Hello,

We fit out small television and lecture studios, and our clients keep asking for moving shots without a camera operator. We need a motorised gantry that stands on the floor, raises and lowers a level rail, and runs a remote-controlled camera along it. We expect to sell 60 a year.

Powered movement should be at least 550 mm up and down at 50 mm/s, and at least 700 mm sideways at 350 mm/s. Seated guests and standing presenters need different heights, so the camera's seat must reach anywhere from 0.8 m to 2.1 m above the floor. The crew may reset it by hand between productions. It must carry 10 kg, camera included, when set up for low shots, and 5 kg when set up for high ones. The camera should not dip by more than 2 mm as it crosses the rail.

Floor space is tight: 2.4 m wide and 0.7 m front to back, feet included. The whole thing should weigh no more than 90 kg, roll across a smooth floor and then stand firm on one that isn't quite level. Our fitters carry hand tools only.

Cameras weigh about 2 kg, have one 1/4-20 tripod socket (ISO 1222), and need a network lead and a video lead. The gantry runs from ordinary 230 V sockets, takes its commands over wired Ethernet and its timing from the studio's genlock. It works indoors near open microphones, so it must be quiet.

People stand close by. A power cut must not let the camera sink, and a stop button at either end must halt every movement.

We can pay about €9,000 a system, without the camera. How and where it is made is up to you.

Regards,
Studio projects

The designer's answer:

**What has to be lifted, and where it stands**

The worst load on one side comes with the carriage close to that end. I allow 7.5 kg for the slide, upright and arm, 3.5 kg for half the rail, 6 kg for the carriage and 10 kg of payload: 27 kg, or 265 N. A stand with its lift weighs 31.5 kg. With half the rail and the loaded carriage that is 51 kg, so I allow 500 N on any one foot.

**Keeping the horizon level**

1. **Two lifts, one under each end of the rail.** A single mast would be cheaper. But with the camera 350 mm either side of its middle, 16 kg puts 55 N m on the mast, and the sign changes as the camera crosses. That tilts the picture.

2. **The same lift twice, one turned half round.** This keeps down the number of different pieces, which the price needs at 60 systems a year.

3. **No shaft between the lifts.** It would have to cross 1,560 mm in front of the set. Each lift has its own motor, and the controllers keep step through a floor cable. The price is cables up to 10 mm thick across the floor. People can trip over them, so a 1.2 m rubber cable ramp comes in the box and goes over them between the stands. Its channel is 35 × 12 mm; the link, mains and network leads take 10 + 7 + 4 = 21 mm of that width, which leaves room for a genlock lead. On the way to the wall, two mains and three network leads take 7 + 7 + 4 + 6 + 6 = 30 mm, and the video and genlock leads come on top. That way takes two runs of the same ramp side by side, ordered to suit the room. The ramp lies loose on the floor, so the model leaves it out.

**Reaching 0.8 to 2.1 m without a tall column**

4. **655 mm of stroke plus a hand-set arm.** Powering the whole range needs 1,300 mm of stroke. The guide carriages span 346 mm, so the guide alone would be over 1.6 m long. I use a 1,089 mm guide and a 1,100 mm upright on the slide. The arm screws to the upright at 23 settings, 45 mm apart, and the camera seat covers 723 to 2,368 mm.

5. **An arm that hangs by itself while its screws are out.** Two pins run in grooves of the upright and keep it from tipping off, and an index pin carries its weight. Once that pin is drawn to change the height, the arm has to be held by hand. A self-locking hand winch on each upright must take that load, with whatever lies on the shelf: 2.5 kg of arm and up to 19.5 kg on it, 22 kg in all.

6. **Upright section.** 19.5 kg on the shelf, 126 mm ahead of the slide, gives 24 N m. Even its hollow middle alone, 40 × 29 mm with 5 mm walls, less grooves and an index hole, sees 24,000 / 3,700 = 6.5 MPa; 6063-T6 yields at about 170 MPa.

**Lifting quietly, and holding still**

7. **Toothed belt, not a ball screw.** A screw of 5 mm lead would do 50 mm/s at 600 rpm and be stiffer. But two long screws with nuts and end bearings cost more than two belts, and the price is tight. The belt is 20 mm wide and returns inside the column's extrusion.

8. **Motor and worm gearbox.** A 24-tooth pulley moves the belt 120 mm a turn, so 60 mm/s through 20:1 needs 600 rpm. With 0.6 N m at the motor and 60% efficiency, 0.6 × 20 × 0.6 / 0.0191 = 377 N, against 265 N needed.

9. **A spring brake on each lift motor.** I don't trust the worm to lock. The brake's 2 N m holds 2 × 20 / 0.0191 = 2,090 N before friction, which helps.

10. **A size 20 ball guide.** Its carriages sit 268 mm apart. The weight hangs about 130 mm ahead of the belt that lifts it, so each takes 265 × 0.13 / 0.268 = 129 N, against a rating of 17.8 kN.

**A rail that doesn't dip**

11. **Two aluminium tubes, 35 × 4.** With 16 kg in the middle of 1,296 mm they sag 1.1 mm, or 1.2 mm with their own weight. A pair of 28 × 2 tubes would sag 3.7 mm. A ball guide would need a straight machined beam under it, which costs more.

12. **Twelve acetal rollers on ball bearings.** Plastic on anodised tube should run quietly. Six rollers sit on eccentric bushes, so a fitter takes out the play with a spanner.

13. **The motor rides on the carriage.** It climbs along a fixed belt. A motor at the rail's end would spare it a cable, but the camera's leads need a drag chain anyway. A 16-tooth pulley moves 80 mm a turn, so 400 mm/s is 300 rpm. The motor gives 0.8 / 0.0127 = 63 N; 16 kg at 1 m/s² needs 16 N plus drag.

14. **Travel.** 1,224 mm between the belt anchors, less 432 mm of carriage with buffers and 6 mm spare at each end, leaves 780 mm.

**Standing on a real floor**

15. **Three feet a stand, with struts.** Three feet all bear before the rail ties the stands together. Without struts, 500 N on a 25 × 8 leg, 342 mm from the base plate's edge, gives 171,000 / 267 = 640 MPa. Struts to a collar 685 mm up turn the legs into ties.

16. **Levelling feet beside castors.** The castors hang 1 mm clear. Winding the feet up puts the stand on its wheels.

17. **Slotted shelves.** Each gives its end of the rail ±10 mm, for stands that aren't spaced exactly.

**Stopping the motors, and leading the cables**

18. **A crossed stop loop.** Each lift's motor supply is held on by the other lift's 24 V, through both stop buttons. A button, a parted floor link or a dead supply stops all three motors and closes both brakes.

19. **One control box a lift,** with a 150 W supply, Ethernet and genlock. Mains parts come away with the lid.

20. **One 14 mm bundle** climbs from the right box to the arm. Its loop has slack for the highest setting. From there the leads run through a tray and the drag chain.

**How each family is made**

At this volume nothing repays a mould or a casting pattern.

- Plates (base, shelf, deck, cable fin): laser-cut 6061; shelf and deck are then drilled in jigs.
- Column covers, control boxes, tray and panels: 5052 sheet, laser-cut; the folded ones have an inside radius of one thickness.
- Legs, posts, struts, rail tubes: sawn 6061 bar and tube.
- Brackets, collars, arms, housings: milled 6061, with inside corners rounded for the cutter.
- Column and upright: 6063 extrusions, because both need a hollow over their full length.
- Shafts in C45, bushes in 303 stainless, rollers in acetal: turned.
- Bought: guides, belts, pulleys, bearings, gearboxes, motors, sensors, supplies, chain, castors and feet.

**Order of assembly**

1. Join feet, legs and base plate; add shoe, post and collar.
2. Build the column: guide, stops, end blocks with pulleys, belt and clamp, then the slide over them.
3. Add gearbox, cover, sensors, control box and motor; bolt the column to its post and pin the struts.
4. Fit uprights and arms at equal heights.
5. Join risers, seats and tray along the tie tube under the rail. Pass the rail tubes through the carriage, close the ends, set the eccentrics and screw the ends to the risers.
6. Tension the rail's belt and add the chain, lay the rail on the shelves and fit the camera. Plug in the floor leads and lay the cable ramp over them.

For service, the lid opens the box, and two screws under the column's cap tension the lift belt.

**Check against the brief**

- Lift 550 mm at 50 mm/s: met, 655 mm at 60 mm/s, except at the three lowest arm settings, where a soft limit applies. From 0.8 m up, the lowest still leaves 723 + 655 − 800 = 578 mm.
- Traverse 700 mm at 350 mm/s: met, 780 mm at 400 mm/s with the seat at 858 mm or higher, and 700 mm from 0.8 m up.
- Seat from 0.8 to 2.1 m: met, 723 to 2,368 mm. At the three lowest settings a soft limit keeps the drag chain off the left rear strut, so unrestricted movement starts at 858 mm. At 0.8 m it has to take 80 mm off the left end of the carriage's 780 mm, which draws the chain's turn back by 40 mm. At that seat height chain and strut can meet only between 636 and 660 mm above the floor. There the turn stays 30 + 40 = 70 mm from the column's axis, and the strut reaches out 54 mm.
- Reset by hand: missed, as long as only hands hold up to 22 kg on each arm. The winch's mount and the path of its rope have to be worked out.
- Payload 10 kg low, 5 kg high: the drives have the force; steadiness is to be tested. At the top setting a push of about 78 × 9.81 × 0.282 / 2.37 = 91 N at the camera seat tips the gantry. Standing firm is therefore missed. Both stands must be screwed to floor anchors, whose size and hold on the stands have to be worked out; the gantry then works only at prepared spots, and the buyer has still to be asked whether that will do.
- Dip of 2 mm: the tubes give 1.2 mm; the stands add to it. To be tested.
- Floor space 2.4 × 0.7 m: met, 2,126 × 617 mm.
- Mass 90 kg: not shown. It is 78 kg piece by piece, against my budget of 69 kg, and the cable ramp and the changes listed below may make that 78 + 12 = 90 kg, with nothing to spare; to be weighed with them fitted.
- Rolling: not shown. The six castors carry 78 / 6 = 13 kg each on average, and some carry more; their load rating has to be found and compared with the worst share.
- Levelling: met, each foot winds out more than 30 mm.
- Hand tools: met with hex keys and spanners, except that the holes for the floor anchors need a power drill and must be ready before the fitters come.
- Camera thread and leads, 230 V: met. The 1/4-20 screw stands 12.7 − 8 = 4.7 mm out of its plate, for a socket 5.5 mm deep; a network and a video lead reach the camera, and the supplies take 85 to 264 V.
- Ethernet and genlock: the sockets and leads are there; the boards' circuits are only outlined, and the controllers' software is still to be written and tested.
- Power cut: met, the brakes close without current, and each holds 2,090 N against 324 N at most.
- Stop button for every movement: missed in part. The loop is laid out to cut all three gantry motors, but not the camera's own pan and tilt, which are powered through the network lead. A relay in the stop loop must part that lead, though the picture goes with it; its circuit and its place in the right box have to be worked out. The carriage has no brake, so how far it runs on is to be tested.
- A broken lift belt is not caught; the slide would fall to its rubber stop. Each slide needs a catch that grips the guide when the belt goes slack, drop-tested with 33 kg: the 27 kg above and up to 6 kg for winch and catch. Its jaws and its trigger have to be worked out.
- People close by: not shown. The sinking rail can catch a hand against a strut, and the carriage can catch one at the rail's ends. How the controllers sense this and stop in time must be settled before release.
- Level in motion, and noise: to be tested.
- €9,000: not costed. Pieces, labour, cable ramp and the changes listed below must all be priced first. Repeated lifts, belts, plain tubes and the absence of moulds serve it.

One more open point: below the standard arm setting the cable fin has to come off, and the cable bundle's tie goes with it. Another hold for the bundle is needed there.

**What can still drop, tip or keep moving**

The model that follows has none of these four changes yet. Winches, anchors, camera relay and slide catches all hold up its release. Together with the cable ramp they may add 12 kg at most. With half of that on each slide, a lift needs 33 × 9.81 = 324 N, still under its 377 N.

design.py (build123d, millimetres) builds the pieces and their assembly, and ends with product, the parts list, where each made piece names the folder of its shop programs. Its other words: bodies: what moves as one, the first standing still; joins: how the copies of a body hold; joints: a tree, each at 0 in the pose drawn; loops: pins that close a linkage; couples: gears, screws, belts and cables; cables: drawn only; order: each copy with the way it comes from, and how far; show: about six seconds of the product at work; yearly: how many are made in a year; spec: the ratings, loads, sizes and flows of such a product; drives: what moves each axis; tools: tool points with their payload. Part 1 of 5:

FILE: design.py
"""Rail lift gantry for a studio PTZ camera: two belt-driven lift columns on tripod stands carry a twin-tube rail."""
import math
from collections import defaultdict, namedtuple

from build123d import *


UP, DOWN, FRONT, BACK, LEFT, RIGHT = (0, 0, 1), (0, 0, -1), (0, -1, 0), (0, 1, 0), (-1, 0, 0), (1, 0, 0)
SIDES = (-1, 1)
ON_FLOOR = (Align.CENTER, Align.CENTER, Align.MIN)

# ---------------------------------------------------------------- sizes
# Metric threads: pitch, tap drill, clearance hole, counterbore
Thread = namedtuple("Thread", "pitch core clear bore")
THREAD = {3: Thread(0.5, 2.5, 3.4, 6.5), 4: Thread(0.7, 3.3, 4.5, 8), 5: Thread(0.8, 4.2, 5.5, 9), 6: Thread(1, 5, 6.6, 11), 8: Thread(1.25, 6.8, 9, 15)}
SUNK_HEAD = 2.24  # ISO 10642 head, in diameters
LEAD_IN = 0.5
DOWEL, DOWEL_L, DOWEL_FIT = 5, 16, 0.02  # ISO 2338; reamed so much under in the piece that keeps the pin, and over in its mate
DIAMOND_D, DIAMOND_LAND, DIAMOND_FLANK = 4.97, 1.2, 30  # head of the second pin of a jig-drilled pair: it takes up 0.1 each way in their distance
DIAMOND_COLLAR, DIAMOND_SINK = (7, 1), 8.4  # its collar seats on the piece that keeps it, and is held captive in a countersink of the mate
RAW_PLAY, BOND_PLAY = 0.3, 0.05  # on a drawn tube's diameter; in a bearing seat with retaining compound. Flat bars are drawn to h11.

# Axes. Sizes of a lift are taken from the floor under its drive shaft, +x towards the middle of the gantry.
COLUMN_X = 780
STROKE, LIFT_SPEED = 655, 60
TRAVEL, TRAVERSE_SPEED = (-340, 440), 400
PAN, TILT = 175, (-30, 210)

# Stand
BASE_X, BASE_HALF, BASE_Z, BASE_T = (-155, 65), 100, 46, 6
OUTER_FOOT_X, INNER_FOOT, LEG_ANGLE = -262, (352, 282), 33
LEG_W, LEG_T, LEG_START = 25, 8, 46  # places on a leg are measured from its levelling screw
LONG_LEG, SHORT_LEG, LEG_BOLTS = 420, 180, (55, 15)  # the bolts, from the leg's inner end
CASTOR_AT, HEEL_SCREW_AT, CASTOR_H, CASTOR_WHEEL = 66, 92, 37, 28
FOOT_W, FOOT_TIP, FOOT_HEEL, FOOT_SOLE, FOOT_NOSE, FOOT_BACK = 36, 21, 102, 21, 53, 61
FOOT_APEX, FOOT_PIVOT, FOOT_SLOT_Z = (-48, 90), (-40, 70), 57
PAD_RECESS = (13, 7)  # the levelling foot winds up into this to stand the lift on its castors
PAD_D, PAD_H, PAD_STUD, KNOB_D, KNOB_H, KNOB_BORE = 40, 19, 103, 40, 26, 14
SHOE_X, SHOE_GROOVE, SHOE_BOLT = (-66, 35), 6, (15, 30)
POST_T, POST_W, POST_TOP, POST_BOLT_Y, POST_BOLT_Z = 15, 50, 762, 14, (200, 470, 740)
COLLAR_Z, COLLAR_T, COLLAR_HALF, COLLAR_BACK, COLLAR_BOLT_Z = 670, 30, 60, -76, (7, 23)
COLLAR_REACH, OUTER_PIVOT_X, PIVOT_Z = 394, -63, 685  # reach: from an inner foot to its strut's upper eye
STRUT_D, STRUT_BORE, STRUT_GAP = 15, 6, 31  # gap: from the rod end's ball to the tube
EYE_D, EYE_T, BALL_W, ROD_END_L = 24, 9, 12, 42

# Column
COLUMN_BACK, COLUMN_FACE, COLUMN_HALF, COVER_T = -31, 35, 46, 2
COLUMN_Z, PROFILE_Z, HEAD_Z, CAP_Z, CAP_T = 64, 156, 1246, 1314, 4
WALL, BOSS_WALL, LIP_Y, RAIL_SEAT, BELT_BED = 4, 8, 35, 17, 9  # inside of the profile
TIE_BOLTS = [(x, s * 40) for x in (-25, 26) for s in SIDES]
TIE_GRIP, BLOCK_CORNER, BLOCK_DOWELS = 38, 2.5, [(14, s * 40.5) for s in SIDES]
COVER_SCREW_Z, CAP_SCREWS = (960, 1200), [(-14, 26), (14, -26)]
SHAFT_Z, IDLER_Z, BELT_Y, LIFT_BELT_W, LIFT_TEETH = 110, 1280, -17, 20, 24
PULLEY_ROOM, PULLEY_CLEAR, POCKET_X = (-32, 6.5), 25, 23
SHAFT_D, SHAFT_NOSE_D, SHAFT_END, SHAFT_COLLAR, KEY, KEY_L, KEY_Y = 15, 14, -105, (19, 2), 5, 25, (-9.5, -77)
SHAFT_BEARING, ROLLER_BEARING = (15, 20.4, 32, 9), (10, 15.1, 26, 8)  # 6002, 6000: bore, inner ring, outside, width
SHAFT_FLOAT, COVER_PLAY = 0.4, 0.5  # behind the circlip, and inside the cover on its side without screws
BEARING_WINDOW, AXLE_D, AXLE_SCREW_Y, AXLE_LIFT = 40, 12, (-39, 14), 4
GUIDE_Y, GUIDE_W, GUIDE_H, GUIDE_PITCH, GUIDE_HOLES, GUIDE_SINK = 12, 20, 17.5, 60, 18, 8.5  # size 20 profile rail
GUIDE_SHOULDER, SEAT_STOCK = (3, 6), 1  # the rail's reference edge, and what the extrusion leaves to mill
BLOCK_H, BLOCK_W, BLOCK_L, BLOCK_HOLES, BLOCK_Z = 30, 44, 77.5, (32, 36), 134
STOP_X, STOP_W, STOP_L, STOP_SCREW, OVERRUN = (22, 42), 24, 60, (27, 10), 5  # the buffers meet the belt block so far past each end of the stroke
STOP_BUFFER, RAIL_BUFFER = (20, 10, 6, 10), (15, 15, 4, 6)  # diameter, height, thread, stud
SENSOR_X, SENSOR_HOLES, SENSOR_SLOT, SENSOR_SIZE = 17, 44, 10, (16, 64, 10)
SENSOR_RANGE, SENSOR_TRIP = 40, 3  # it makes at this distance between its middle and the magnet's, so far past each end of the stroke
MAGNET_X, MAGNET_Z, MAGNET_HOLES, MAGNET_SIZE = 50, 1138, 30, (12, 38, 10)

# HTD 5M belts
PITCH, BELT_BACK, BELT_LAND, TOOTH_H, TOOTH_W = 5, 1.2, 0.6, 2, (3.2, 1.8)
LIFT_CLAMP, RAIL_CLAMP = (60, 34, 7.5, 40, 27), (25, 34, 7.5, 14, 24)  # toothed plates: length, width, thickness, hole pitches
BELT_PLAY, BELT_BLOCK_L, BELT_BLOCK_NECK, CLAMP_SCREW_L, BELT_BOLT_Z, BELT_DOWEL_Z, SIGHT_D = 0.3, 90, 18, 30, 36, 20, 8

# Lift drive: size 030 worm gearbox and NEMA 23 stepper
GEAR_RATIO, GEAR_CENTRES, GEAR_W, GEAR_R, GEAR_TOP = 20, 30, 58, 38, 90
GEAR_SPIGOT, GEAR_SEAL_D, GEAR_CIRCLE, GEAR_THREAD, GEAR_RECESS = (55, 2), 47, 65, 11, 2.4  # both output faces of a size 030 case: spigot, four blind M6
GEAR_CAP_R, GEAR_CAP_T, KEY_HOLE_D = 41, 6, 8
NEMA, NEMA_HOLES, NEMA_PILOT, NEMA_SHAFT, MOTOR_L, MOTOR_FLANGE = 56.4, 47.14, 38.1, (8, 21), 76, 5
LONG_SHAFT, LONG_FLAT = 38, 28  # of the rail motor
BRAKE_L, ENCODER_L, SLIM_ENCODER_L = 40, 34, 18

# Control box
BOX_X, BOX_Y, BOX_Z, BOX_STEP, BOX_T = (-60, -2), (-182, -48), (80, 356), (-112, 170), 1.5
BOX_EAR, BOX_BOLTS = (-32, 376), [(-25, 367), (-11, 367), (-25, 186)]
BOX_STAY = (-23, 133)  # a screw through the step into the gearbox's cap
BOX_PILLARS = [(-170, 346), (-57, 346), (-172, 90), (-123, 90)]
FASCIA_X, FASCIA_Z, FASCIA_T = (-60, -5), (172, 320), 3
JACK_X, ROUND_X, BNC_Z, RJ45_Z, BUTTON_Z, RESET_Z = -47, -21, (306, 286, 266), (244, 216), 289, 266  # genlock in, genlock on, video; host, camera
ROUND_SOCKETS = [(JACK_X, 186), (ROUND_X, 186), (ROUND_X, 216)]  # link, service, trigger: 8, 4 and 2 pins, so that no plug fits a neighbour
SOCKET_PROUD = 5
RJ45_CUT, INLET_CUT, INLET_AT, INLET_HOLES, INLET_L = (16, 19), (27.5, 47.5), (-147, 128), 40, 30  # IEC C14 inlet
SUPPLY, SUPPLY_AT, SUPPLY_HOLES = (159, 97, 30), (-101, 260), 78  # on the lid
MOTOR_PORT, PORT_D, SENSOR_PORT, SWITCH_PORT = (-125, 340), 20, (-14, 334), (-18, -72)  # a port passes the plugs of its lead
TOP_PORT, BUNDLE_D, BUNDLE_SOCKET, BUNDLE_ELBOW = (-22, -105), 14, (20, 25, 16, 15, 3), (25, 52)  # socket: thread, bezel, length, bore, proud; plug: height, reach
EARTH_AT, LID_EARTH_AT = (-168, 162), (-168, 165)
VENT_W, VENT_PITCH, HIGH_VENTS, LOW_VENTS = 2.5, 6, ((-165, 266), 22, 20), ((-147, 92), 6, 10)  # middle, count, length
GATEWAY, GATEWAY_AT, GATEWAY_HOLES = (46, 22, 18), (-150, 122), 30

# Boards: width, length, and their connectors with the place of the first pin and the turn of the row
# On each board every lead has a series or a number of ways of its own; only reset and trigger, two plain contacts with one pin-out, share a plug.
BOARD_T, BOARD_EDGE, STANDOFF_L = 1.6, 4, 8
AXIS_BOARD, BOARD_AT, CARRIAGE_BOARD = (90, 130), (-98, 251), (70, 110)
Plug = namedtuple("Plug", "series entry ways x y turn")
AXIS_PLUGS = {name: Plug(series, "side", *rest) for name, (series, *rest) in {
    "J1": ("VH", 2, 30, -50, 0), "J2": ("VH", 4, 34, 50, 180), "J3": ("PH", 2, 16, 58.5, 180), "J4": ("PH", 4, 6, 58.5, 180), "J5": ("PH", 3, -28, 58.5, 180),
    "J6": ("XH", 6, 35.5, 16.5, 90), "J7": ("XH", 5, 35.5, -40.5, 90), "J8": ("VH", 5, -6.5, 50, 180), "J9": ("XH", 3, 35.5, 35.5, 90), "J10": ("PH", 5, 16, -58.5, 0),
    "J11": ("XH", 2, 35.5, 7.5, 90), "J12": ("XH", 4, 35.5, -24, 90), "J13": ("XH", 2, 35.5, -10, 90)}.items()}
CARRIAGE_PLUGS = {name: Plug(series, "top", *rest) for name, (series, *rest) in {
    "J1": ("VH", 5, -20, -36, 0), "J2": ("VH", 4, 24, 48, 180), "J4": ("PH", 4, 3, 50, 180), "J5": ("XH", 5, -12, 50, 180), "J12": ("XH", 4, 12, -40, 0)}.items()}
# JST headers with their plugs on: pitch, length beyond the end pins, and the y and z spans of header and plug
Mated = namedtuple("Mated", "pitch end header plug")
JST = {("VH", "side"): Mated(3.96, 1.95, ((-5, 1.4), (0, 8.5)), ((-18.2, -5), (0.5, 10.5))), ("VH", "top"): Mated(3.96, 1.95, ((-4.8, 3.7), (0, 3.2)), ((-5, 5), (3.2, 16.5))),
       ("XH", "side"): Mated(2.5, 2.45, ((-9.2, 2.3), (0, 6.1)), ((-11.5, -9.2), (1, 5.1))), ("XH", "top"): Mated(2.5, 2.45, ((-3.4, 2.35), (0, 7)), ((-2.6, 1.5), (7, 9.8))),
       ("PH", "side"): Mated(2, 1.95, ((-6.25, 1.35), (0, 4.8)), ((-8.25, -6.25), (0.3, 4.5))), ("PH", "top"): Mated(2, 1.95, ((-2.8, 1.7), (0, 6)), ((-2.6, 1.5), (6, 8)))}
JST_PIN = {"VH": (1.14, 1.7), "XH": (0.64, 1), "PH": (0.5, 0.75)}  # square pin, and its hole
JST_RATING = {"VH": (10, 0.8), "XH": (3, 0.2), "PH": (2, 0.1)}  # amperes, and grams a way

# Slide and arm, as raised
SLIDE_Z, SLIDE_L, SLIDE_X, SLIDE_WEB, SLIDE_LEG = 1000, 370, (37, 54), 7, 6
UPRIGHT_Z, UPRIGHT_L, UPRIGHT_HALF, FLANGE_T, RIB = 785, 1100, 45, 9, (20, 40)
UPRIGHT_BOLT_Y, UPRIGHT_BOLT_Z = 34, (-78, -33, 57, 102)
# Height settings of the arm: with the stroke, the shelf covers 525 to 2170. Below step 0 the cable fin comes off;
# at the three lowest a soft limit keeps the drag chain off the left rear strut, and the two highest use the saddle's spare holes.
STEP_PITCH, STEPS, SADDLE_BOLT_Z, SADDLE_SPARE_Z, INDEX_Z, INDEX_D = 45, range(-10, 13), (55, 145), 10, 20, 5.2
INDEX_M, INDEX_THREAD_L = 8, 15  # the index pin's shank passes through the core of its thread
FIN_X, FIN_TOP, FIN_T, FIN_BEVEL, FIN_SCREW_X, FIN_SCREW_Z = (64, 127), 1247, 3, (76, 841), 69.5, (825, 980, 1135)
FIN_HOLES, FIN_ANCHORS = (114, 850, 17.5, 8, 8), [(92, 1100), (119, 1100)]  # x, first, pitch, count, diameter
ARM_Z, ARM_X, ARM_T, GUSSET = 1250, 130, 20, (184, 1560, 1598)
SADDLE_L, SADDLE_HALF, SADDLE_WEB, ARM_BOLT_Z = 207, 42, 8, (50, 115, 180)
KEEPER_X, KEEPER_Z, KEEPER_L, KEEPER_GROOVE = 77, 80, 24, (5.6, 2.5)  # two pins in the saddle run in grooves of the rib, so that the arm hangs on its index pin
CLIP_X, CLIP_Z, CLIP_HOLES = 109, (1474, 1557), 28
SHELF_Z, SHELF_T, SHELF_X, SHELF_HALF, SHELF_BOLT_X, SHELF_SLOT = 1620, 10, (66, 300), 55, (105, 140, 170), 20
SHELF_DOWEL_X, SHELF_FIXINGS = (122, 155), [(x, s * 20) for x in (215, 245, 275) for s in SIDES]

# Rail, from the middle of the gantry
TUBE_Z, TUBE_Y, TUBE_D, TUBE_WALL, PLUG_L, PLUG_FLANGE = 1735, 55, 35, 4, 40, 2
END_X, END_T, END_SOCKET, END_TOP, END_BOTTOM = 648, 16, 6, 1786, 1708
SEAT_X, SEAT_L, SEAT_T, SEAT_BOLT_Y = 600, 50, 15, 36
SEAT_WASHER = (8.4, 16, 1.6)  # ISO 7089: bore, outside, thickness; it bridges the shelf's slot under the cap screw
SEAT_LIP, RISER_DOWEL_X, RISER_NOSE = (5, 3), 12, 2  # lips over the shelf's edges; the end plate hooks over the riser's nose
RISER_X, RISER_W, RISER_ARM, RISER_BOSS, RISER_BOLT_Y, RISER_END_BOLT = (578, 618), 40, (1712, 1738), (565, 635), 12, (10, 1725)
TIE_Z, TIE_D, TIE_WALL, TIE_X, TIE_SCREW_X = 1677, 28, 2, 600, 588
TRAY_Y, TRAY_Z, TRAY_H, TRAY_T, TRAY_X, TRAY_SCREW_Y = (79, 133), 1662, 20, 2, 637, 122.5
JOINER_L, JOINER_Z, JOINER_SCREW_X, STEADY_X, STEADY_T = 42, 1638, 6, -484, 16
STRIKER_Y, STRIKER_Z, STRIKER_L, STRIKER_IN = -30, 1715, (190, 90), 22  # left: the homing cam, over the last 30 of travel; right: the limit
ANCHOR_X, ANCHOR_TOP, STUD_Z, STUD_L, STUD_IN = 612, 1774, 1763, 70, 18
RAIL_BELT_W, RAIL_TEETH, RAIL_PULLEY_HUB = 15, 16, 20

# Carriage, from its own middle
CARRIAGE_X, DECK_Z, DECK_T, DECK_X, DECK_HALF = -110, 1755, 10, (-141, 165), 67
HOUSING_X, HOUSING_HALF, HOUSING_Y, HOUSING_H, HOUSING_WEB, HOUSING_BOLT_X = 107, 34, (65, 108), 50, 21, 28
ROLLER_D, ROLLER_W, ROLLER_LIP_D, SPACER, BUSH_FLANGE, ECCENTRIC = 48, 16, 23, (14, 6), (12, 5), 0.75
ROLLER_GROOVE = (27.2, 1.3)  # DIN 472 26 x 1.2
BUSH_NECK, SPANNER_ROOM = 4.5, 7  # the neck lifts the eccentric's hexagon out of the roller; room over a side roller
CHEEK_X, CHEEK_T, CHEEK_H, CHEEK_HALF, CHEEK_BOLT_Y, PANEL_SCREW_Z, PANEL_T = 44, 12, 50, 60, 30, (11, 43), 2
ROOF, ROOF_T, CAMERA_PLATE_T, CAMERA_BOLTS = (160, 130), 5, 8, (144, 112)
TRIPOD_SCREW_L, TRIPOD_SOCKET = 12.7, 5.5  # ISO 1222: the screw stands 4.7 out of the plate
SOCKET_AT, PORT_X, PORT_Z = (12, -86), (-16, 16), 34
LEAD_PORT_Z, LEAD_PORT_D = 36, 8
DRIVE_X, DRIVE_Z, DRIVE_Y, DRIVE_WALL, DRIVE_FRONT, DRIVE_COVER_T = 213, 1787, 20, 6, -19, 3
DRIVE_OUTLINE, DRIVE_FOOT = [(48, -43), (48, 3), (29, 30)], (-74, 10)
DRIVE_BOLTS, DRIVE_DOWELS = [(154, s * 11) for s in SIDES], [(145, s * 11) for s in SIDES]
DRIVE_COVER_SCREWS, IDLER_D, IDLER_W = [(-35, 2), (35, 2), (0, 25.5)], 32, 18
STEADY_BEARING, STEADY_BOSS, STEADY_Y = (8, 11.5, 19, 6), 28, -11.5  # 698 in the cover carries the far end of the motor's shaft
RAIL_IDLER_SPAN = (-10, DRIVE_Y - DRIVE_WALL)
PROXIMITY_X, PROXIMITY_L, PROXIMITY_GAP, BUFFER_Z = (-62, 249), 60, 1, 1760
CHAIN_Y, CHAIN_PITCH, CHAIN_W, CHAIN_H, CHAIN_FLOOR, CHAIN_START = 101, 33, 34, 17, 1.8, -14
CHAIN_LOW, CHAIN_TURN, CHAIN_LINKS = 16, 6, 38  # links in the tray, joints in the half turn, links in all
CHAIN_BOLT, BRACKET_X, BRACKET_Y, BRACKET_BOLT_Y = (26, 7), (143, 165), 40, (46, 57)
CAMERA_D, CAMERA_BASE, CAMERA_HEAD_W, CAMERA_TILT_Z, LENS_D, TALLY = 152, (132, 16), 88, 110, 62, (9, 52)

# Worked out from the sizes above
LEG_Z = BASE_Z - LEG_T
SHOE_Z = BASE_Z + BASE_T
POST_Z = COLUMN_Z - SHOE_GROOVE
COVER_BACK, COVER_HALF = COLUMN_BACK - COVER_T, COLUMN_HALF + COVER_T
POST_BACK, POST_X = COVER_BACK - POST_T, COVER_BACK - POST_T / 2
PROFILE_L = HEAD_Z - PROFILE_Z
GUIDE_Z = [(PROFILE_L - GUIDE_PITCH * (GUIDE_HOLES - 1)) / 2 + GUIDE_PITCH * k for k in range(GUIDE_HOLES)]
LIFT_R, RAIL_R = (teeth * PITCH / (2 * math.pi) for teeth in (LIFT_TEETH, RAIL_TEETH))
GEAR_Y, MOTOR_Z = -COVER_HALF - GEAR_W / 2, SHAFT_Z + GEAR_TOP
GEAR_BOLTS = [(0, s * GEAR_CIRCLE / 2) for s in SIDES] + [(s * GEAR_CIRCLE / 2, 0) for s in SIDES]
FOOT_BOLTS = GEAR_BOLTS[:2]  # the column is as wide as the bolt circle, and takes the upright pair
SENSOR_AHEAD = round(SENSOR_TRIP + math.sqrt(SENSOR_RANGE ** 2 - (MAGNET_X - SENSOR_X) ** 2))
SENSOR_Z = (MAGNET_Z - STROKE - SENSOR_AHEAD, MAGNET_Z + SENSOR_AHEAD)
SENSOR_LEAD = (-4, SENSOR_Z[1])
STOP_AT, STOP_REACH = (sum(STOP_X) / 2, STOP_W / 2 - LIP_Y), BELT_BLOCK_L / 2 + OVERRUN + STOP_BUFFER[1] + STOP_L / 2
STOP_Z = (SLIDE_Z - STROKE - STOP_REACH, SLIDE_Z + STOP_REACH)
STOP_BOLTS = [(STOP_SCREW[0], z + s * STOP_SCREW[1]) for z in STOP_Z for s in SIDES]
CLAMP_X, WEB_X = LIFT_R - BELT_LAND, SLIDE_X[1] - SLIDE_WEB
CLAMP_HEAD_X = CLAMP_X - LIFT_CLAMP[2] + CLAMP_SCREW_L
NEMA_CORNERS = [(a * NEMA_HOLES / 2, b * NEMA_HOLES / 2) for a in SIDES for b in SIDES]
BLOCK_BOLTS = [(GUIDE_Y + a * BLOCK_HOLES[0] / 2, s * BLOCK_Z + b * BLOCK_HOLES[1] / 2) for s in SIDES for a in SIDES for b in SIDES]
CLAMP_BOLTS = [(BELT_Y + a * LIFT_CLAMP[4] / 2, b * LIFT_CLAMP[3] / 2) for a in SIDES for b in SIDES]
ANCHOR_BOLTS = [(a * RAIL_CLAMP[3] / 2, b * RAIL_CLAMP[4] / 2) for a in SIDES for b in SIDES]
AXIS_BOLTS = [(a * (AXIS_BOARD[0] / 2 - BOARD_EDGE), b * (AXIS_BOARD[1] / 2 - BOARD_EDGE)) for a in SIDES for b in (-1, 0, 1)]
CARRIAGE_BOLTS = [(a * (CARRIAGE_BOARD[0] / 2 - BOARD_EDGE), b * (CARRIAGE_BOARD[1] / 2 - BOARD_EDGE)) for a in SIDES for b in SIDES]
BOARD_POSTS = [(BOARD_AT[0] - x, BOARD_AT[1] + y) for x, y in AXIS_BOLTS]
FASCIA_Y = BOX_Y[0] - FASCIA_T
PLATE_BOLTS = [(a * CAMERA_BOLTS[0] / 2, b * CAMERA_BOLTS[1] / 2) for a in SIDES for b in SIDES]
CHEEK_BOLTS = [(a * CHEEK_X, b * CHEEK_BOLT_Y) for a in SIDES for b in SIDES]
PANEL_BOLTS = [(s * CHEEK_X, z) for s in SIDES for z in PANEL_SCREW_Z]
FLANGE_X = SLIDE_X[1] + FLANGE_T
RIB_X = FLANGE_X + RIB[0]
SADDLE_X = RIB_X + SADDLE_WEB
SEAT_Z = SHELF_Z + SHELF_T
RISER_Z = SEAT_Z + SEAT_T
DECK_TOP = DECK_Z + DECK_T
ROOF_Z = DECK_TOP + CHEEK_H
CAMERA_Z = ROOF_Z + ROOF_T + CAMERA_PLATE_T
ROLLER_AT = (TUBE_D + ROLLER_D) / 2
IDLER_AT = NEMA_HOLES / 2
RAIL_BELT_Z = DRIVE_Z - IDLER_AT - IDLER_D / 2  # the belt's smooth back
ANCHOR_MID = ANCHOR_X + RAIL_CLAMP[0] / 2
LEG_COS, LEG_SIN = math.cos(math.radians(LEG_ANGLE)), math.sin(math.radians(LEG_ANGLE))
INNER_PIVOT = (INNER_FOOT[0] - COLLAR_REACH * LEG_COS, INNER_FOOT[1] - COLLAR_REACH * LEG_SIN)
# Each foot: its place with +x pointing away from the column, its leg, and the distance to its strut's upper eye
FEET = [(Pos(OUTER_FOOT_X, 0, 0) * Rot(0, 0, 180), SHORT_LEG, OUTER_PIVOT_X - OUTER_FOOT_X),
        *[(Pos(INNER_FOOT[0], s * INNER_FOOT[1], 0) * Rot(0, 0, s * LEG_ANGLE), LONG_LEG, COLLAR_REACH) for s in SIDES]]
LEG_BOLT_XY = [tuple((foot * Pos(back - leg, 0, 0)).position)[:2] for foot, leg, _ in FEET for back in LEG_BOLTS]
SHORT_STRUT, LONG_STRUT = (math.hypot(reach + FOOT_PIVOT[0], PIVOT_Z - FOOT_PIVOT[1]) - 2 * STRUT_GAP for _, _, reach in FEET[:2])


def chain_pins():
    """x and z of each pin of the drag chain, from the tray to the carriage, and the heading of the link that starts there."""
    x, z, heading, pins = CHAIN_START, TRAY_Z + TRAY_T + CHAIN_H / 2, 180, []
    for k in range(CHAIN_LINKS + 1):
        heading -= 180 / CHAIN_TURN * (CHAIN_LOW <= k < CHAIN_LOW + CHAIN_TURN)
        pins.append((x, z, heading))
        x, z = x + CHAIN_PITCH * math.cos(math.radians(heading)), z + CHAIN_PITCH * math.sin(math.radians(heading))
    return pins


CHAIN = chain_pins()
CHAIN_SCREWS = [(CHAIN_START + CHAIN_BOLT[0], CHAIN_Y + s * CHAIN_BOLT[1]) for s in SIDES]
BRACKET_TOP = CHAIN[-1][1] - CHAIN_H / 2
BRACKET_MID, BRACKET_CHAIN_X = sum(BRACKET_X) / 2, CHAIN[-1][0] + CHAIN_BOLT[0] - CARRIAGE_X

# ---------------------------------------------------------------- features
Bore = namedtuple("Bore", "kind d depth through head head_depth")


def outline(*corners):
    """A closed outline in the current sketch; a third number rounds that corner."""
    Polygon(*[corner[:2] for corner in corners], align=None)
    for x, y, *radius in corners:
        if radius:
            fillet(vertices().sort_by_distance((x, y, 0))[0], radius[0])


def both_halves(*corners):
    """The corners of a right half, followed by their mirror images."""
    return [*corners, *[(-x, *rest) for x, *rest in reversed(corners)]]


def rectangle(xs, ys, radius=0, mode=Mode.ADD):
    with Locations((sum(xs) / 2, sum(ys) / 2)):
        size = abs(xs[1] - xs[0]), abs(ys[1] - ys[0])
        RectangleRounded(*size, radius, mode=mode) if radius else Rectangle(*size, mode=mode)


def block(xs, ys, zs, mode=Mode.ADD):
    with Locations((sum(xs) / 2, sum(ys) / 2, sum(zs) / 2)):
        Box(*(abs(b - a) for a, b in (xs, ys, zs)), mode=mode)


def spot(point, way):
    return Location(Plane(origin=point, z_dir=way))


def rod(point, way, d, length, mode=Mode.ADD):
    with Locations(spot(point, way)):
        Cylinder(d / 2, length, align=ON_FLOOR, mode=mode)


def turned(*profile):
    """A solid of revolution about z through (radius, z) points."""
    return Solid.revolve(Face(Wire.make_polygon([(r, 0, z) for r, z in profile])), 360, Axis.Z)


def drill(points, way, bore):
    """Cuts one kind of hole at each point; way leads into the metal."""
    r, start, end = bore.d / 2, bore.head / 2, [(0, bore.depth)]
    mouth = [(r, 0)]
    if bore.kind == "counterbored":
        mouth = [(start, 0), (start, bore.head_depth), (r, bore.head_depth)]
    elif bore.head:
        mouth = [(start, 0), (r, start - r)]
    if bore.kind == "tapped" and not bore.through:
        core, floor = THREAD[bore.d].core / 2, bore.depth + 3 * THREAD[bore.d].pitch
        end = [(core, bore.depth), (core, floor), (0, floor)]
    cutter = turned((0, 0), *mouth, (r, bore.depth), *end)
    add([spot(point, way) * cutter for point in points], mode=Mode.SUBTRACT)


def plain(points, way, d, depth, through=True):
    drill(points, way, Bore("plain", d, depth, through, 0, 0))


def tapped(points, way, m, depth, through=False):
    drill(points, way, Bore("tapped", m, depth, through, 0, 0))


def clearance(points, way, m, depth, counterbore=0):
    drill(points, way, Bore("counterbored" if counterbore else "plain", THREAD[m].clear, depth, True, THREAD[m].bore * bool(counterbore), counterbore))


def countersunk(points, way, m, depth):
    drill(points, way, Bore("countersunk", THREAD[m].clear, depth, True, SUNK_HEAD * m, 0))


def seat(points, way, d, depth, through=False):
    """A bored seat with its lead-in."""
    drill(points, way, Bore("bored", d, depth, through, d + 2 * LEAD_IN, 0))


def dowelled(points, way, tight, through=0, mouth=DOWEL + 2 * LEAD_IN):
    """Reamed holes for dowels; through: the thickness that they pass."""
    drill(points, way, Bore("reamed", DOWEL - DOWEL_FIT if tight else DOWEL + DOWEL_FIT, through or DOWEL_L / 2 + 1, bool(through), mouth, 0))


def located(points, way, through=0):
    """The mate's holes for a round pin and a diamond pin."""
    dowelled(points[:1], way, False, through)
    dowelled(points[1:], way, False, through, DIAMOND_SINK)


def rim(part, z):
    """The edges of the level faces at one height."""
    return part.faces().filter_by(Axis.Z).filter_by_position(Axis.Z, z - 0.01, z + 0.01).edges()


def lead_in(edges):
    chamfer(edges, LEAD_IN)


# A flange of a sheet: the ends of its bend on the base's outer face, the way out of the base, the way it rises,
# its outside height, and how far its flat runs on beyond each end of the bend. The inside radius is one thickness.
Flange = namedtuple("Flange", "a b out up height wider", defaults=[(0, 0)])


def flange(f, t):
    a, along = Vector(f.a), Vector(f.b) - Vector(f.a)
    plane = Plane(origin=a, x_dir=f.out, z_dir=Vector(f.out).cross(Vector(f.up)))
    with BuildSketch(plane) as bend:
        with Locations((0, 2 * t)):
            Circle(2 * t)
            Circle(t, mode=Mode.SUBTRACT)
        rectangle((0, 2 * t), (0, 2 * t), mode=Mode.INTERSECT)
    extrude(bend.sketch, amount=along.length, dir=along.normalized())
    with BuildSketch(Plane(origin=a - along.normalized() * f.wider[0], x_dir=plane.x_dir, z_dir=plane.z_dir)) as leg:
        rectangle((t, 2 * t), (2 * t, f.height))
    extrude(leg.sketch, amount=along.length + sum(f.wider), dir=along.normalized())


# ---------------------------------------------------------------- stand
def make_base_plate():
    with BuildPart() as plate:
        with BuildSketch():
            rectangle(BASE_X, (-BASE_HALF, BASE_HALF), 6)
        extrude(amount=BASE_T)
        shoe = [(x, s * y) for x, y in (SHOE_BOLT, (POST_X, POST_BOLT_Y)) for s in SIDES]
        clearance([(x, y, BASE_T) for x, y in LEG_BOLT_XY + shoe], DOWN, 6, BASE_T)
    return plate.part


def leg(reach):
    with BuildPart() as bar:
        block((-reach, -LEG_START), (-LEG_W / 2, LEG_W / 2), (0, LEG_T))
        clearance([(-CASTOR_AT, 0, LEG_T)], DOWN, 8, LEG_T)
        clearance([(-HEEL_SCREW_AT, 0, LEG_T)], DOWN, 6, LEG_T)
        tapped([(back - reach, 0, LEG_T) for back in LEG_BOLTS], DOWN, 6, LEG_T, through=True)
    return bar.part


def make_long_leg():
    return leg(LONG_LEG)


def make_short_leg():
    return leg(SHORT_LEG)


def make_foot_bracket():
    fork = BALL_W / 2 + 0.1
    with BuildPart() as foot:
        with BuildSketch(Plane.XZ):
            outline((FOOT_TIP, FOOT_SOLE, 2), (FOOT_TIP, FOOT_NOSE, 5), (*FOOT_APEX, 12), (-FOOT_HEEL, FOOT_BACK, 5), (-FOOT_HEEL, LEG_Z),
                    (-36, LEG_Z, 6), (-26, FOOT_SOLE, 4))
        extrude(amount=FOOT_W / 2, both=True)
        with BuildSketch(Plane.XY.offset(FOOT_SLOT_Z)):  # fork for the rod end
            rectangle((-FOOT_HEEL - 20, FOOT_PIVOT[0] + EYE_D / 2 + 6), (-fork, fork), 5.5)
        extrude(amount=FOOT_APEX[1], mode=Mode.SUBTRACT)
        with BuildSketch(Plane.XY.offset(BASE_Z)):  # channel that clocks the leg
            rectangle((-FOOT_HEEL - 20, 6 - LEG_START), (-LEG_W / 2 - 0.1, LEG_W / 2 + 0.1), 5.5)
        extrude(amount=-LEG_T, mode=Mode.SUBTRACT)
        lead_in(rim(foot, LEG_Z).filter_by(lambda edge: edge.center().X > -FOOT_HEEL and abs(edge.center().Y) < LEG_W / 2 + 1 and edge.center().X < 6.1 - LEG_START))
        drill([(0, 0, FOOT_SOLE)], UP, Bore("counterbore", *PAD_RECESS, False, 0, 0))
        tapped([(0, 0, FOOT_SOLE + PAD_RECESS[1])], UP, 8, FOOT_NOSE + 14 - FOOT_SOLE - PAD_RECESS[1], through=True)
        tapped([(-CASTOR_AT, 0, BASE_Z)], UP, 8, FOOT_SLOT_Z - BASE_Z, through=True)
        tapped([(-HEEL_SCREW_AT, 0, BASE_Z)], UP, 6, FOOT_SLOT_Z - BASE_Z, through=True)
        clearance([(FOOT_PIVOT[0], FOOT_W / 2, FOOT_PIVOT[1])], FRONT, 8, FOOT_W / 2 - fork)
        tapped([(FOOT_PIVOT[0], -FOOT_W / 2, FOOT_PIVOT[1])], BACK, 8, FOOT_W / 2 - fork, through=True)
    return foot.part


def make_post_shoe():
    height = COLUMN_Z - SHOE_Z
    with BuildPart() as shoe:
        with BuildSketch():
            rectangle(SHOE_X, (-COVER_HALF, COVER_HALF), 5)
        extrude(amount=height)
        block((POST_BACK - 0.1, COVER_BACK + 0.1), (-COVER_HALF, COVER_HALF), (height - SHOE_GROOVE, height), Mode.SUBTRACT)
        lead_in(rim(shoe, height))
        clearance([(POST_X, s * POST_BOLT_Y, height - SHOE_GROOVE) for s in SIDES], DOWN, 6, height - SHOE_GROOVE)
        tapped([(SHOE_BOLT[0], s * SHOE_BOLT[1], height) for s in SIDES], DOWN, 6, height, through=True)
    return shoe.part


def make_post():
    with BuildPart() as post:
        block((-POST_T / 2, POST_T / 2), (-POST_W / 2, POST_W / 2), (0, POST_TOP - POST_Z))
        tapped([(0, s * POST_BOLT_Y, 0) for s in SIDES], UP, 6, 20)
        clearance([(-POST_T / 2, s * POST_BOLT_Y, z - POST_Z) for s in SIDES for z in POST_BOLT_Z], RIGHT, 6, POST_T)
        for s in SIDES:
            tapped([(0, s * POST_W / 2, COLLAR_Z + z - POST_Z) for z in COLLAR_BOLT_Z], (0, -s, 0), 5, 12)
    return post.part


def make_collar():
    fork, lug, gap = BALL_W / 2 + 0.1, FOOT_W / 2, COVER_HALF + COVER_PLAY + 1
    face = Vector(INNER_PIVOT[0] + BALL_W / 2 * LEG_SIN, INNER_PIVOT[1] - BALL_W / 2 * LEG_COS)  # where an inner rod end bears
    slant, inward = Vector(LEG_COS, LEG_SIN), Vector(LEG_SIN, -LEG_COS)
    tip, root = face + slant * 11, face - slant * ((face.Y - COLLAR_HALF + 4) / LEG_SIN)
    half = [(POST_BACK - 0.1, POST_W / 2 + 0.1), (COVER_BACK - 0.5, POST_W / 2 + 0.1), (COVER_BACK - 0.5, gap, 3.5), (COLUMN_FACE + 5, gap), (COLUMN_FACE + 5, COLLAR_HALF),
            (tip.X, tip.Y, 2), (root.X, root.Y, 6), (COVER_BACK + 10, COLLAR_HALF - 4, 6), (COVER_BACK + 2, COLLAR_HALF, 6), (POST_BACK - 4, COLLAR_HALF, 5), (POST_BACK - 4, lug, 3.5),
            (COLLAR_BACK, lug, 2), (COLLAR_BACK, fork), (POST_BACK - 2, fork, 3.5)]
    with BuildPart() as collar:
        with BuildSketch():
            outline(*half, *[(x, -y, *r) for x, y, *r in reversed(half)])
            with Locations(*[(POST_BACK + 2, s * (POST_W / 2 - 2)) for s in SIDES]):  # corner reliefs for the post
                Circle(3.5, mode=Mode.SUBTRACT)
        extrude(amount=COLLAR_T)
        lead_in(rim(collar, 0) + rim(collar, COLLAR_T))
        z = PIVOT_Z - COLLAR_Z
        for s in SIDES:
            clearance([(POST_X, s * COLLAR_HALF, h) for h in COLLAR_BOLT_Z], (0, -s, 0), 5, COLLAR_HALF - POST_W / 2)
            tapped([(face.X, s * face.Y, z)], (inward.X, s * inward.Y, 0), 8, 19, through=True)
        clearance([(OUTER_PIVOT_X, -lug, z)], BACK, 8, lug - fork)
        tapped([(OUTER_PIVOT_X, lug, z)], FRONT, 8, lug - fork, through=True)
    return collar.part


def strut(length):
    with BuildPart() as tube:
        with BuildSketch():
            Circle(STRUT_D / 2)
            Circle(STRUT_BORE / 2, mode=Mode.SUBTRACT)
        extrude(amount=length)
        tapped([(0, 0, 0)], UP, 8, 18)
        tapped([(0, 0, length)], DOWN, 8, 18)
    return tube.part


def make_long_strut():
    return strut(LONG_STRUT)


def make_short_strut():
    return strut(SHORT_STRUT)


# ---------------------------------------------------------------- column
GUIDE_EDGE, GUIDE_STEP = GUIDE_Y + GUIDE_W / 2, GUIDE_Y - GUIDE_W / 2 - 1
PROFILE_BOSS = COLUMN_BACK + 11


def column_extrusion():
    back, side, rail, boss = COLUMN_BACK, COLUMN_HALF, GUIDE_STEP, PROFILE_BOSS
    lip, web, bed, shoulder = COLUMN_FACE - 1, BELT_BED - WALL, RAIL_SEAT + SEAT_STOCK, RAIL_SEAT + GUIDE_SHOULDER[0]
    with BuildPart() as bar:
        with BuildSketch():
            outline((back, -side, 2.5), (lip, -side, 1), (lip, -LIP_Y, 1), (BELT_BED, -LIP_Y, 1), (BELT_BED, rail, 1), (bed, rail, 0.5), (bed, GUIDE_EDGE - SEAT_STOCK, 0.5),
                    (shoulder, GUIDE_EDGE - SEAT_STOCK, 0.5), (shoulder, GUIDE_EDGE + GUIDE_SHOULDER[1], 0.5), (bed, GUIDE_EDGE + GUIDE_SHOULDER[1], 0.5), (bed, LIP_Y, 1),
                    (lip, LIP_Y, 1), (lip, side, 1), (back, side, 2.5))
        extrude(amount=PROFILE_L)
        with BuildSketch():  # the belt returns through the void
            outline((boss, WALL - side, 1), (web, WALL - side, 2), (web, rail + WALL, 1), (RAIL_SEAT - BOSS_WALL, rail + WALL, 1), (RAIL_SEAT - BOSS_WALL, side - WALL, 2), (boss, side - WALL, 1),
                    (boss, LIP_Y, 2), (back + WALL, LIP_Y, 2), (back + WALL, 21, 1), (back + BOSS_WALL, 21, 2), (back + BOSS_WALL, -21, 2), (back + WALL, -21, 1),
                    (back + WALL, -LIP_Y, 2), (boss, -LIP_Y, 2))
        extrude(amount=PROFILE_L, mode=Mode.SUBTRACT)
    return bar.part


def make_column_profile():
    back, side, bar = COLUMN_BACK, COLUMN_HALF, column_extrusion()
    with BuildPart() as profile:
        add(bar)
        block((RAIL_SEAT, COLUMN_FACE), (GUIDE_STEP, GUIDE_EDGE), (0, PROFILE_L), Mode.SUBTRACT)  # the rail's seat and reference edge are milled in one set-up
        for z, way in ((0, UP), (PROFILE_L, DOWN)):
            tapped([(x, y, z) for x, y in TIE_BOLTS], way, 5, 15)
            located([(x, y, z) for x, y in BLOCK_DOWELS], way)
        tapped([(RAIL_SEAT, GUIDE_Y, z) for z in GUIDE_Z], LEFT, 5, BOSS_WALL, through=True)
        tapped([(back, s * POST_BOLT_Y, z - PROFILE_Z) for s in SIDES for z in POST_BOLT_Z], RIGHT, 6, BOSS_WALL, through=True)
        tapped([(back, 0, z - PROFILE_Z) for z in COVER_SCREW_Z], RIGHT, 4, BOSS_WALL, through=True)
        tapped([(SENSOR_X, -side, z + s * SENSOR_HOLES / 2 - PROFILE_Z) for z in SENSOR_Z for s in SIDES], BACK, 4, side - LIP_Y, through=True)
        countersunk([(x, -side, z - PROFILE_Z) for x, z in STOP_BOLTS], BACK, 5, side - LIP_Y)
        for x, z in BOX_BOLTS:
            tapped([(x, -side, z - PROFILE_Z)], BACK, 4, side - LIP_Y if x < PROFILE_BOSS else WALL, through=True)
        plain([(x, -side, z - PROFILE_Z) for x, z in (SENSOR_LEAD, SENSOR_PORT)], BACK, LEAD_PORT_D, WALL)
    return profile.part


def end_block(front, height, pocket):
    """The body of a foot or head block, with the pulley's pocket milled from the back."""
    with BuildSketch() as plan:
        rectangle((COLUMN_BACK, COLUMN_FACE), (front, COLUMN_HALF), BLOCK_CORNER)
    extrude(plan.sketch, amount=height)
    with BuildSketch(Plane.YZ.offset(COLUMN_BACK)) as room:
        rectangle(PULLEY_ROOM, pocket, 9)
    extrude(room.sketch, amount=POCKET_X - COLUMN_BACK, mode=Mode.SUBTRACT)


def make_foot_block():
    height, z, (_, _, outside, width) = PROFILE_Z - COLUMN_Z, SHAFT_Z - COLUMN_Z, SHAFT_BEARING
    floor, (lower, upper) = GEAR_RECESS - COVER_HALF, [z + dz for _, dz in FOOT_BOLTS]
    with BuildPart() as foot:
        end_block(-COVER_HALF, height, (z - PULLEY_CLEAR, height + 20))
        seat([(0, -COVER_HALF, z)], BACK, GEAR_SPIGOT[0] + BOND_PLAY, GEAR_RECESS)  # centres the size 030 gearbox on the bearings
        seat([(0, floor, z)], BACK, outside + BOND_PLAY, SHAFT_FLOAT - COLUMN_HALF + width - floor)
        seat([(0, COLUMN_HALF, z)], FRONT, outside + BOND_PLAY, width + SHAFT_COLLAR[1])
        plain([(0, floor, z)], BACK, 25, PULLEY_ROOM[0] - floor)
        plain([(0, COLUMN_HALF, z)], FRONT, 25, COLUMN_HALF - PULLEY_ROOM[1])
        clearance([(0, -COVER_HALF, h) for h in (lower, upper)], BACK, 6, COVER_HALF + PULLEY_ROOM[0])  # the gearbox's screws come from the far side
        drill([(0, COLUMN_HALF, lower)], FRONT, Bore("counterbore", THREAD[6].bore, COLUMN_HALF - PULLEY_ROOM[0], False, 0, 0))
        plain([(0, COLUMN_HALF, upper)], FRONT, THREAD[6].bore, COLUMN_HALF - PULLEY_ROOM[1])
        clearance([(x, y, 0) for x, y in TIE_BOLTS], UP, 5, height, counterbore=height - TIE_GRIP)
        dowelled([(x, y, height) for x, y in BLOCK_DOWELS], DOWN, True)
    return foot.part


def make_head_block():
    height, z = CAP_Z - HEAD_Z, IDLER_Z - HEAD_Z
    with BuildPart() as head:
        end_block(-COLUMN_HALF, height, (-20, z + AXLE_LIFT + PULLEY_CLEAR))
        with BuildSketch(Plane.XZ):  # the idler's axle rises in this slot to tension the belt
            with Locations((0, z + AXLE_LIFT / 2 - 1)):
                SlotCenterToCenter(AXLE_LIFT + 2, AXLE_D + 0.1, rotation=90)
        extrude(amount=COLUMN_HALF, both=True, mode=Mode.SUBTRACT)
        clearance([(0, y, height) for y in AXLE_SCREW_Y], DOWN, 5, height - z - AXLE_LIFT, counterbore=6)
        clearance([(x, y, height) for x, y in TIE_BOLTS], DOWN, 5, height, counterbore=height - TIE_GRIP)
        tapped([(*CAP_SCREWS[0], height)], DOWN, 4, 8)
        tapped([(*CAP_SCREWS[1], height)], DOWN, 4, height - z - 24, through=True)
        dowelled([(x, y, 0) for x, y in BLOCK_DOWELS], UP, True)
    return head.part


COVER_L = CAP_Z - COLUMN_Z
COVER_Y = (COVER_T - COLUMN_HALF, COLUMN_HALF - COVER_T + COVER_PLAY)
COVER_STARTS = (PROFILE_Z - COLUMN_Z + COVER_PLAY, 0)  # behind the gearbox it starts above the foot block
COVER_FLANGES = [Flange((COVER_BACK, y, z), (COVER_BACK, y, COVER_L), (0, s, 0), RIGHT, COLUMN_FACE - COVER_BACK) for s, y, z in zip(SIDES, COVER_Y, COVER_STARTS)]


def make_column_cover():
    z = SHAFT_Z - COLUMN_Z
    with BuildPart() as cover:
        block((COVER_BACK, COLUMN_BACK), COVER_Y, (0, COVER_L))
        for f in COVER_FLANGES:
            flange(f, COVER_T)
        plain([(0, COVER_HALF + COVER_PLAY, z)], FRONT, BEARING_WINDOW, COVER_T)
        clearance([(COVER_BACK, s * POST_BOLT_Y, h - COLUMN_Z) for s in SIDES for h in POST_BOLT_Z], RIGHT, 6, COVER_T)
        clearance([(COVER_BACK, 0, h - COLUMN_Z) for h in COVER_SCREW_Z], RIGHT, 4, COVER_T)
        plain([(x, COVER_HALF + COVER_PLAY, z + dz) for x, dz in FOOT_BOLTS], FRONT, KEY_HOLE_D, COVER_T)  # for a key to the gearbox's screws
        fixings = [(SENSOR_X, h + s * SENSOR_HOLES / 2) for h in SENSOR_Z for s in SIDES] + BOX_BOLTS
        clearance([(x, -COVER_HALF, h - COLUMN_Z) for x, h in fixings], BACK, 4, COVER_T)
        plain([(x, -COVER_HALF, h - COLUMN_Z) for x, h in (SENSOR_LEAD, SENSOR_PORT)], BACK, LEAD_PORT_D, COVER_T)
    return cover.part


def make_column_cap():
    with BuildPart() as cap:
        with BuildSketch():
            rectangle((COVER_BACK, COLUMN_FACE), (-COVER_HALF, COVER_HALF), 3)
        extrude(amount=CAP_T)
        countersunk([(x, y, CAP_T) for x, y in CAP_SCREWS], DOWN, 4, CAP_T)
    return cap.part


CLIP_GROOVE = (14.3, 1.1)  # DIN 471 15 x 1
SHAFT_SHOULDER = -COVER_HALF - 1
SHAFT_SEAT_D, SHAFT_HUB_D = SHAFT_D - BOND_PLAY, SHAFT_NOSE_D - 0.03


def make_drive_shaft():
    """Along z, the collar upwards; the keyways face -x."""
    r, nose, (collar, thick) = SHAFT_SEAT_D / 2, SHAFT_HUB_D / 2, SHAFT_COLLAR
    with BuildPart() as shaft:
        with BuildSketch(Plane.XZ):
            outline((0, SHAFT_END), (nose - 1, SHAFT_END), (nose, SHAFT_END + 1), (nose, SHAFT_SHOULDER), (r, SHAFT_SHOULDER + LEAD_IN), (r, COLUMN_HALF - thick),
                    (collar / 2, COLUMN_HALF - thick), (collar / 2, COLUMN_HALF - LEAD_IN), (collar / 2 - LEAD_IN, COLUMN_HALF), (0, COLUMN_HALF))
            rectangle((CLIP_GROOVE[0] / 2, r), (-COLUMN_HALF - CLIP_GROOVE[1], -COLUMN_HALF), mode=Mode.SUBTRACT)
        revolve(axis=Axis.Z)
        for at, d in zip(KEY_Y, (SHAFT_D, SHAFT_NOSE_D)):  # DIN 6885 keyways, 3 deep
            with BuildSketch(Plane.YZ.offset(3 - d / 2)):
                with Locations((0, at)):
                    SlotOverall(KEY_L, KEY, rotation=90)
            extrude(amount=-KEY, mode=Mode.SUBTRACT)
    return shaft.part


def make_idler_axle():
    half = COLUMN_HALF - 0.5
    with BuildPart() as axle:
        Cylinder(AXLE_D / 2 - 0.01, 2 * half)
        chamfer(axle.edges().filter_by(GeomType.CIRCLE), LEAD_IN)
        tapped([(0, -AXLE_D / 2, y) for y in AXLE_SCREW_Y], BACK, 5, AXLE_D, through=True)
    return axle.part

def make_stop_block():
    """Takes its buffer at either end."""
    with BuildPart() as stop:
        block(STOP_X, (-LIP_Y, STOP_W - LIP_Y), (-STOP_L / 2, STOP_L / 2))
        tapped([(STOP_SCREW[0], -LIP_Y, s * STOP_SCREW[1]) for s in SIDES], BACK, 5, 16)
        for s in SIDES:
            tapped([(*STOP_AT, s * STOP_L / 2)], (0, 0, -s), STOP_BUFFER[2], STOP_BUFFER[3] + 2)
    return stop.part


def make_gearbox_cap():
    with BuildPart() as cap:
        Cylinder(GEAR_CAP_R, GEAR_CAP_T, align=ON_FLOOR)
        seat([(0, 0, 0)], UP, GEAR_SPIGOT[0] + RAW_PLAY, GEAR_RECESS)
        countersunk([(x, y, GEAR_CAP_T) for x, y in GEAR_BOLTS], DOWN, 6, GEAR_CAP_T)
        tapped([(BOX_STAY[0], BOX_STAY[1] - SHAFT_Z, GEAR_CAP_T)], DOWN, 4, GEAR_CAP_T, through=True)
    return cap.part


# ---------------------------------------------------------------- control box, in the lift's coordinates
BEND, SEAM = 2 * BOX_T, 0.3
BOX_DEEP = BOX_X[1] - BOX_X[0] - BOX_T
CLOSE = BOX_T - SEAM  # a flange runs on to close its corner
BOX_FLANGES = [
    Flange((BOX_X[1], BOX_Y[0] + BEND, BOX_Z[0]), (BOX_X[1], BOX_Y[0] + BEND, BOX_Z[1] - BEND - 2), FRONT, LEFT, BOX_DEEP, (0, BEND + 2)),
    Flange((BOX_X[1], BOX_Y[0] + BEND + 2, BOX_Z[1] - BEND), (BOX_X[1], BOX_Y[1] - BEND - 2, BOX_Z[1] - BEND), UP, LEFT, BOX_DEEP, (CLOSE + 2, CLOSE + 2)),
    Flange((BOX_X[1], BOX_Y[1] - BEND, BOX_STEP[1]), (BOX_X[1], BOX_Y[1] - BEND, BOX_Z[1] - BEND - 2), BACK, LEFT, BOX_DEEP, (0, BEND + 2)),
    Flange((BOX_X[1], BOX_STEP[0] - BEND, BOX_Z[0]), (BOX_X[1], BOX_STEP[0] - BEND, BOX_STEP[1] - 2), BACK, LEFT, BOX_DEEP)]
LID_FLANGES = [
    Flange((BOX_X[0], BOX_Y[0] + 2, BOX_Z[0] + BEND), (BOX_X[0], BOX_STEP[0] - 2, BOX_Z[0] + BEND), DOWN, RIGHT, BOX_DEEP - 2),
    Flange((BOX_X[0], BOX_STEP[0] + 2, BOX_STEP[1] + BEND), (BOX_X[0], BOX_Y[1] - 2, BOX_STEP[1] + BEND), DOWN, RIGHT, BOX_DEEP - 2)]

SUPPLY_BOLTS = [(SUPPLY_AT[0], SUPPLY_AT[1] + s * SUPPLY_HOLES / 2) for s in SIDES]
GATEWAY_BOLTS = [(GATEWAY_AT[0], GATEWAY_AT[1] + s * GATEWAY_HOLES / 2) for s in SIDES]
INLET_BOLTS = [(INLET_AT[0] + s * INLET_HOLES / 2, INLET_AT[1]) for s in SIDES]


def socket_holes(y, thickness, wider):
    """wider: room for the barbs of the network sockets."""
    with BuildSketch(Plane.XZ.offset(-y)) as jacks:
        with Locations(*[(JACK_X, z) for z in RJ45_Z]):
            Rectangle(RJ45_CUT[0] + wider, RJ45_CUT[1] + wider)
    extrude(jacks.sketch, amount=-thickness, mode=Mode.SUBTRACT)
    plain([(JACK_X, y, z) for z in BNC_Z], BACK, 9.7, thickness)
    plain([(x, y, z) for x, z in ROUND_SOCKETS + [(ROUND_X, BUTTON_Z)]], BACK, 16.2, thickness)
    plain([(ROUND_X, y, RESET_Z)], BACK, 8.2, thickness)


def make_control_box():
    (y0, y1), (z0, z1), (step_y, step_z), face = BOX_Y, BOX_Z, BOX_STEP, BOX_X[1]
    with BuildPart() as box:
        with BuildSketch(Plane.YZ.offset(face - BOX_T)):
            outline((y0 + BEND, z0), (step_y - BEND, z0), (step_y - BEND, step_z), (y1 - BEND, step_z), (y1 - BEND, z1 - BEND), (y0 + BEND, z1 - BEND))
        extrude(amount=BOX_T)
        for f in BOX_FLANGES:
            flange(f, BOX_T)
        block((BOX_EAR[0], face - BEND), (y1 - BOX_T, y1), (z1, BOX_EAR[1]))  # ear for the column
        socket_holes(y0, BOX_T, 1.5)
        plain([(face, *MOTOR_PORT)], LEFT, PORT_D, BOX_T)
        plain([(*TOP_PORT, z1)], DOWN, BUNDLE_SOCKET[0] + 0.2, BOX_T)
        plain([(*SWITCH_PORT, z1)], DOWN, LEAD_PORT_D, BOX_T)
        plain([(SENSOR_PORT[0], y1, SENSOR_PORT[1])], FRONT, LEAD_PORT_D, BOX_T)
        clearance([(x, y1 - BOX_T, z) for x, z in BOX_BOLTS], BACK, 4, BOX_T)
        plain([(BOX_STAY[0], step_y, BOX_STAY[1])], FRONT, 5.5, BOX_T)
        clearance([(face, y, z) for y, z in BOX_PILLARS + [EARTH_AT]], LEFT, 4, BOX_T)
        clearance([(face, y, z) for y, z in BOARD_POSTS + GATEWAY_BOLTS], LEFT, 3, BOX_T)
    return box.part


def make_socket_panel():
    """The raised plate on the box's front; the sockets' nuts clamp it."""
    with BuildPart() as panel:
        with BuildSketch(Plane.XZ.offset(-BOX_Y[0])):
            rectangle(FASCIA_X, FASCIA_Z, 3)
        extrude(amount=FASCIA_T)
        socket_holes(FASCIA_Y, FASCIA_T, 0)
    return panel.part


def make_box_lid():
    (y0, y1), (z0, z1), (step_y, step_z), face = BOX_Y, BOX_Z, BOX_STEP, BOX_X[0]
    with BuildPart() as lid:
        with BuildSketch(Plane.YZ.offset(face)):
            outline((y0, z0 + BEND), (step_y, z0 + BEND), (step_y, step_z + BEND), (y1, step_z + BEND), (y1, z1, 2), (y0, z1, 2))
            with Locations(INLET_AT):
                Rectangle(*INLET_CUT, mode=Mode.SUBTRACT)
            for (at, count, length), turn in ((HIGH_VENTS, 0), (LOW_VENTS, 90)):  # none faces a mains terminal
                with Locations(Pos(*at) * Rot(0, 0, turn)):
                    with GridLocations(1, VENT_PITCH, 1, count):
                        SlotOverall(length, VENT_W, mode=Mode.SUBTRACT)
        extrude(amount=BOX_T)
        for f in LID_FLANGES:
            flange(f, BOX_T)
        clearance([(face, y, z) for y, z in BOX_PILLARS + [LID_EARTH_AT]], RIGHT, 4, BOX_T)
        clearance([(face, y, z) for y, z in SUPPLY_BOLTS + INLET_BOLTS], RIGHT, 3, BOX_T)
    return lid.part


def bare_board(size, bolts, plugs):
    with BuildPart() as board:
        with BuildSketch():
            Rectangle(*size)
            with Locations(*bolts):
                Circle(1.6, mode=Mode.SUBTRACT)
            for plug in plugs.values():
                with Locations(Pos(plug.x, plug.y) * Rot(0, 0, plug.turn)):
                    with GridLocations(JST[plug.series, plug.entry].pitch, 1, plug.ways, 1, align=Align.MIN):
                        Circle(JST_PIN[plug.series][1] / 2, mode=Mode.SUBTRACT)
        extrude(amount=BOARD_T)
    return board.part


def make_axis_board():
    return bare_board(AXIS_BOARD, AXIS_BOLTS, AXIS_PLUGS)


def make_carriage_board():
    return bare_board(CARRIAGE_BOARD, CARRIAGE_BOLTS, CARRIAGE_PLUGS)


# ---------------------------------------------------------------- slide and arm
def make_slide():
    length, face = (-SLIDE_L / 2, SLIDE_L / 2), SLIDE_X[1]
    magnet_z = [s * (MAGNET_Z - SLIDE_Z + k * MAGNET_HOLES / 2) for s in SIDES for k in (-3, -1, 1)]
    with BuildPart() as slide:
        block(SLIDE_X, (-COLUMN_HALF, COLUMN_HALF), length)
        block((SLIDE_X[0], WEB_X), (SLIDE_LEG - COLUMN_HALF, COLUMN_HALF - SLIDE_LEG), length, Mode.SUBTRACT)
        countersunk([(face, y, z) for y, z in BLOCK_BOLTS], LEFT, 5, SLIDE_WEB)
        countersunk([(face, BELT_Y, s * BELT_BOLT_Z) for s in SIDES], LEFT, 6, SLIDE_WEB)
        dowelled([(WEB_X, BELT_Y, s * BELT_DOWEL_Z) for s in SIDES], RIGHT, False, SLIDE_WEB)
        tapped([(face, s * UPRIGHT_BOLT_Y, z) for s in SIDES for z in UPRIGHT_BOLT_Z], LEFT, 6, SLIDE_WEB, through=True)
        for s in SIDES:  # places for the magnet, on either side
            tapped([(MAGNET_X, s * COLUMN_HALF, z) for z in magnet_z], (0, -s, 0), 3, 8)
    return slide.part
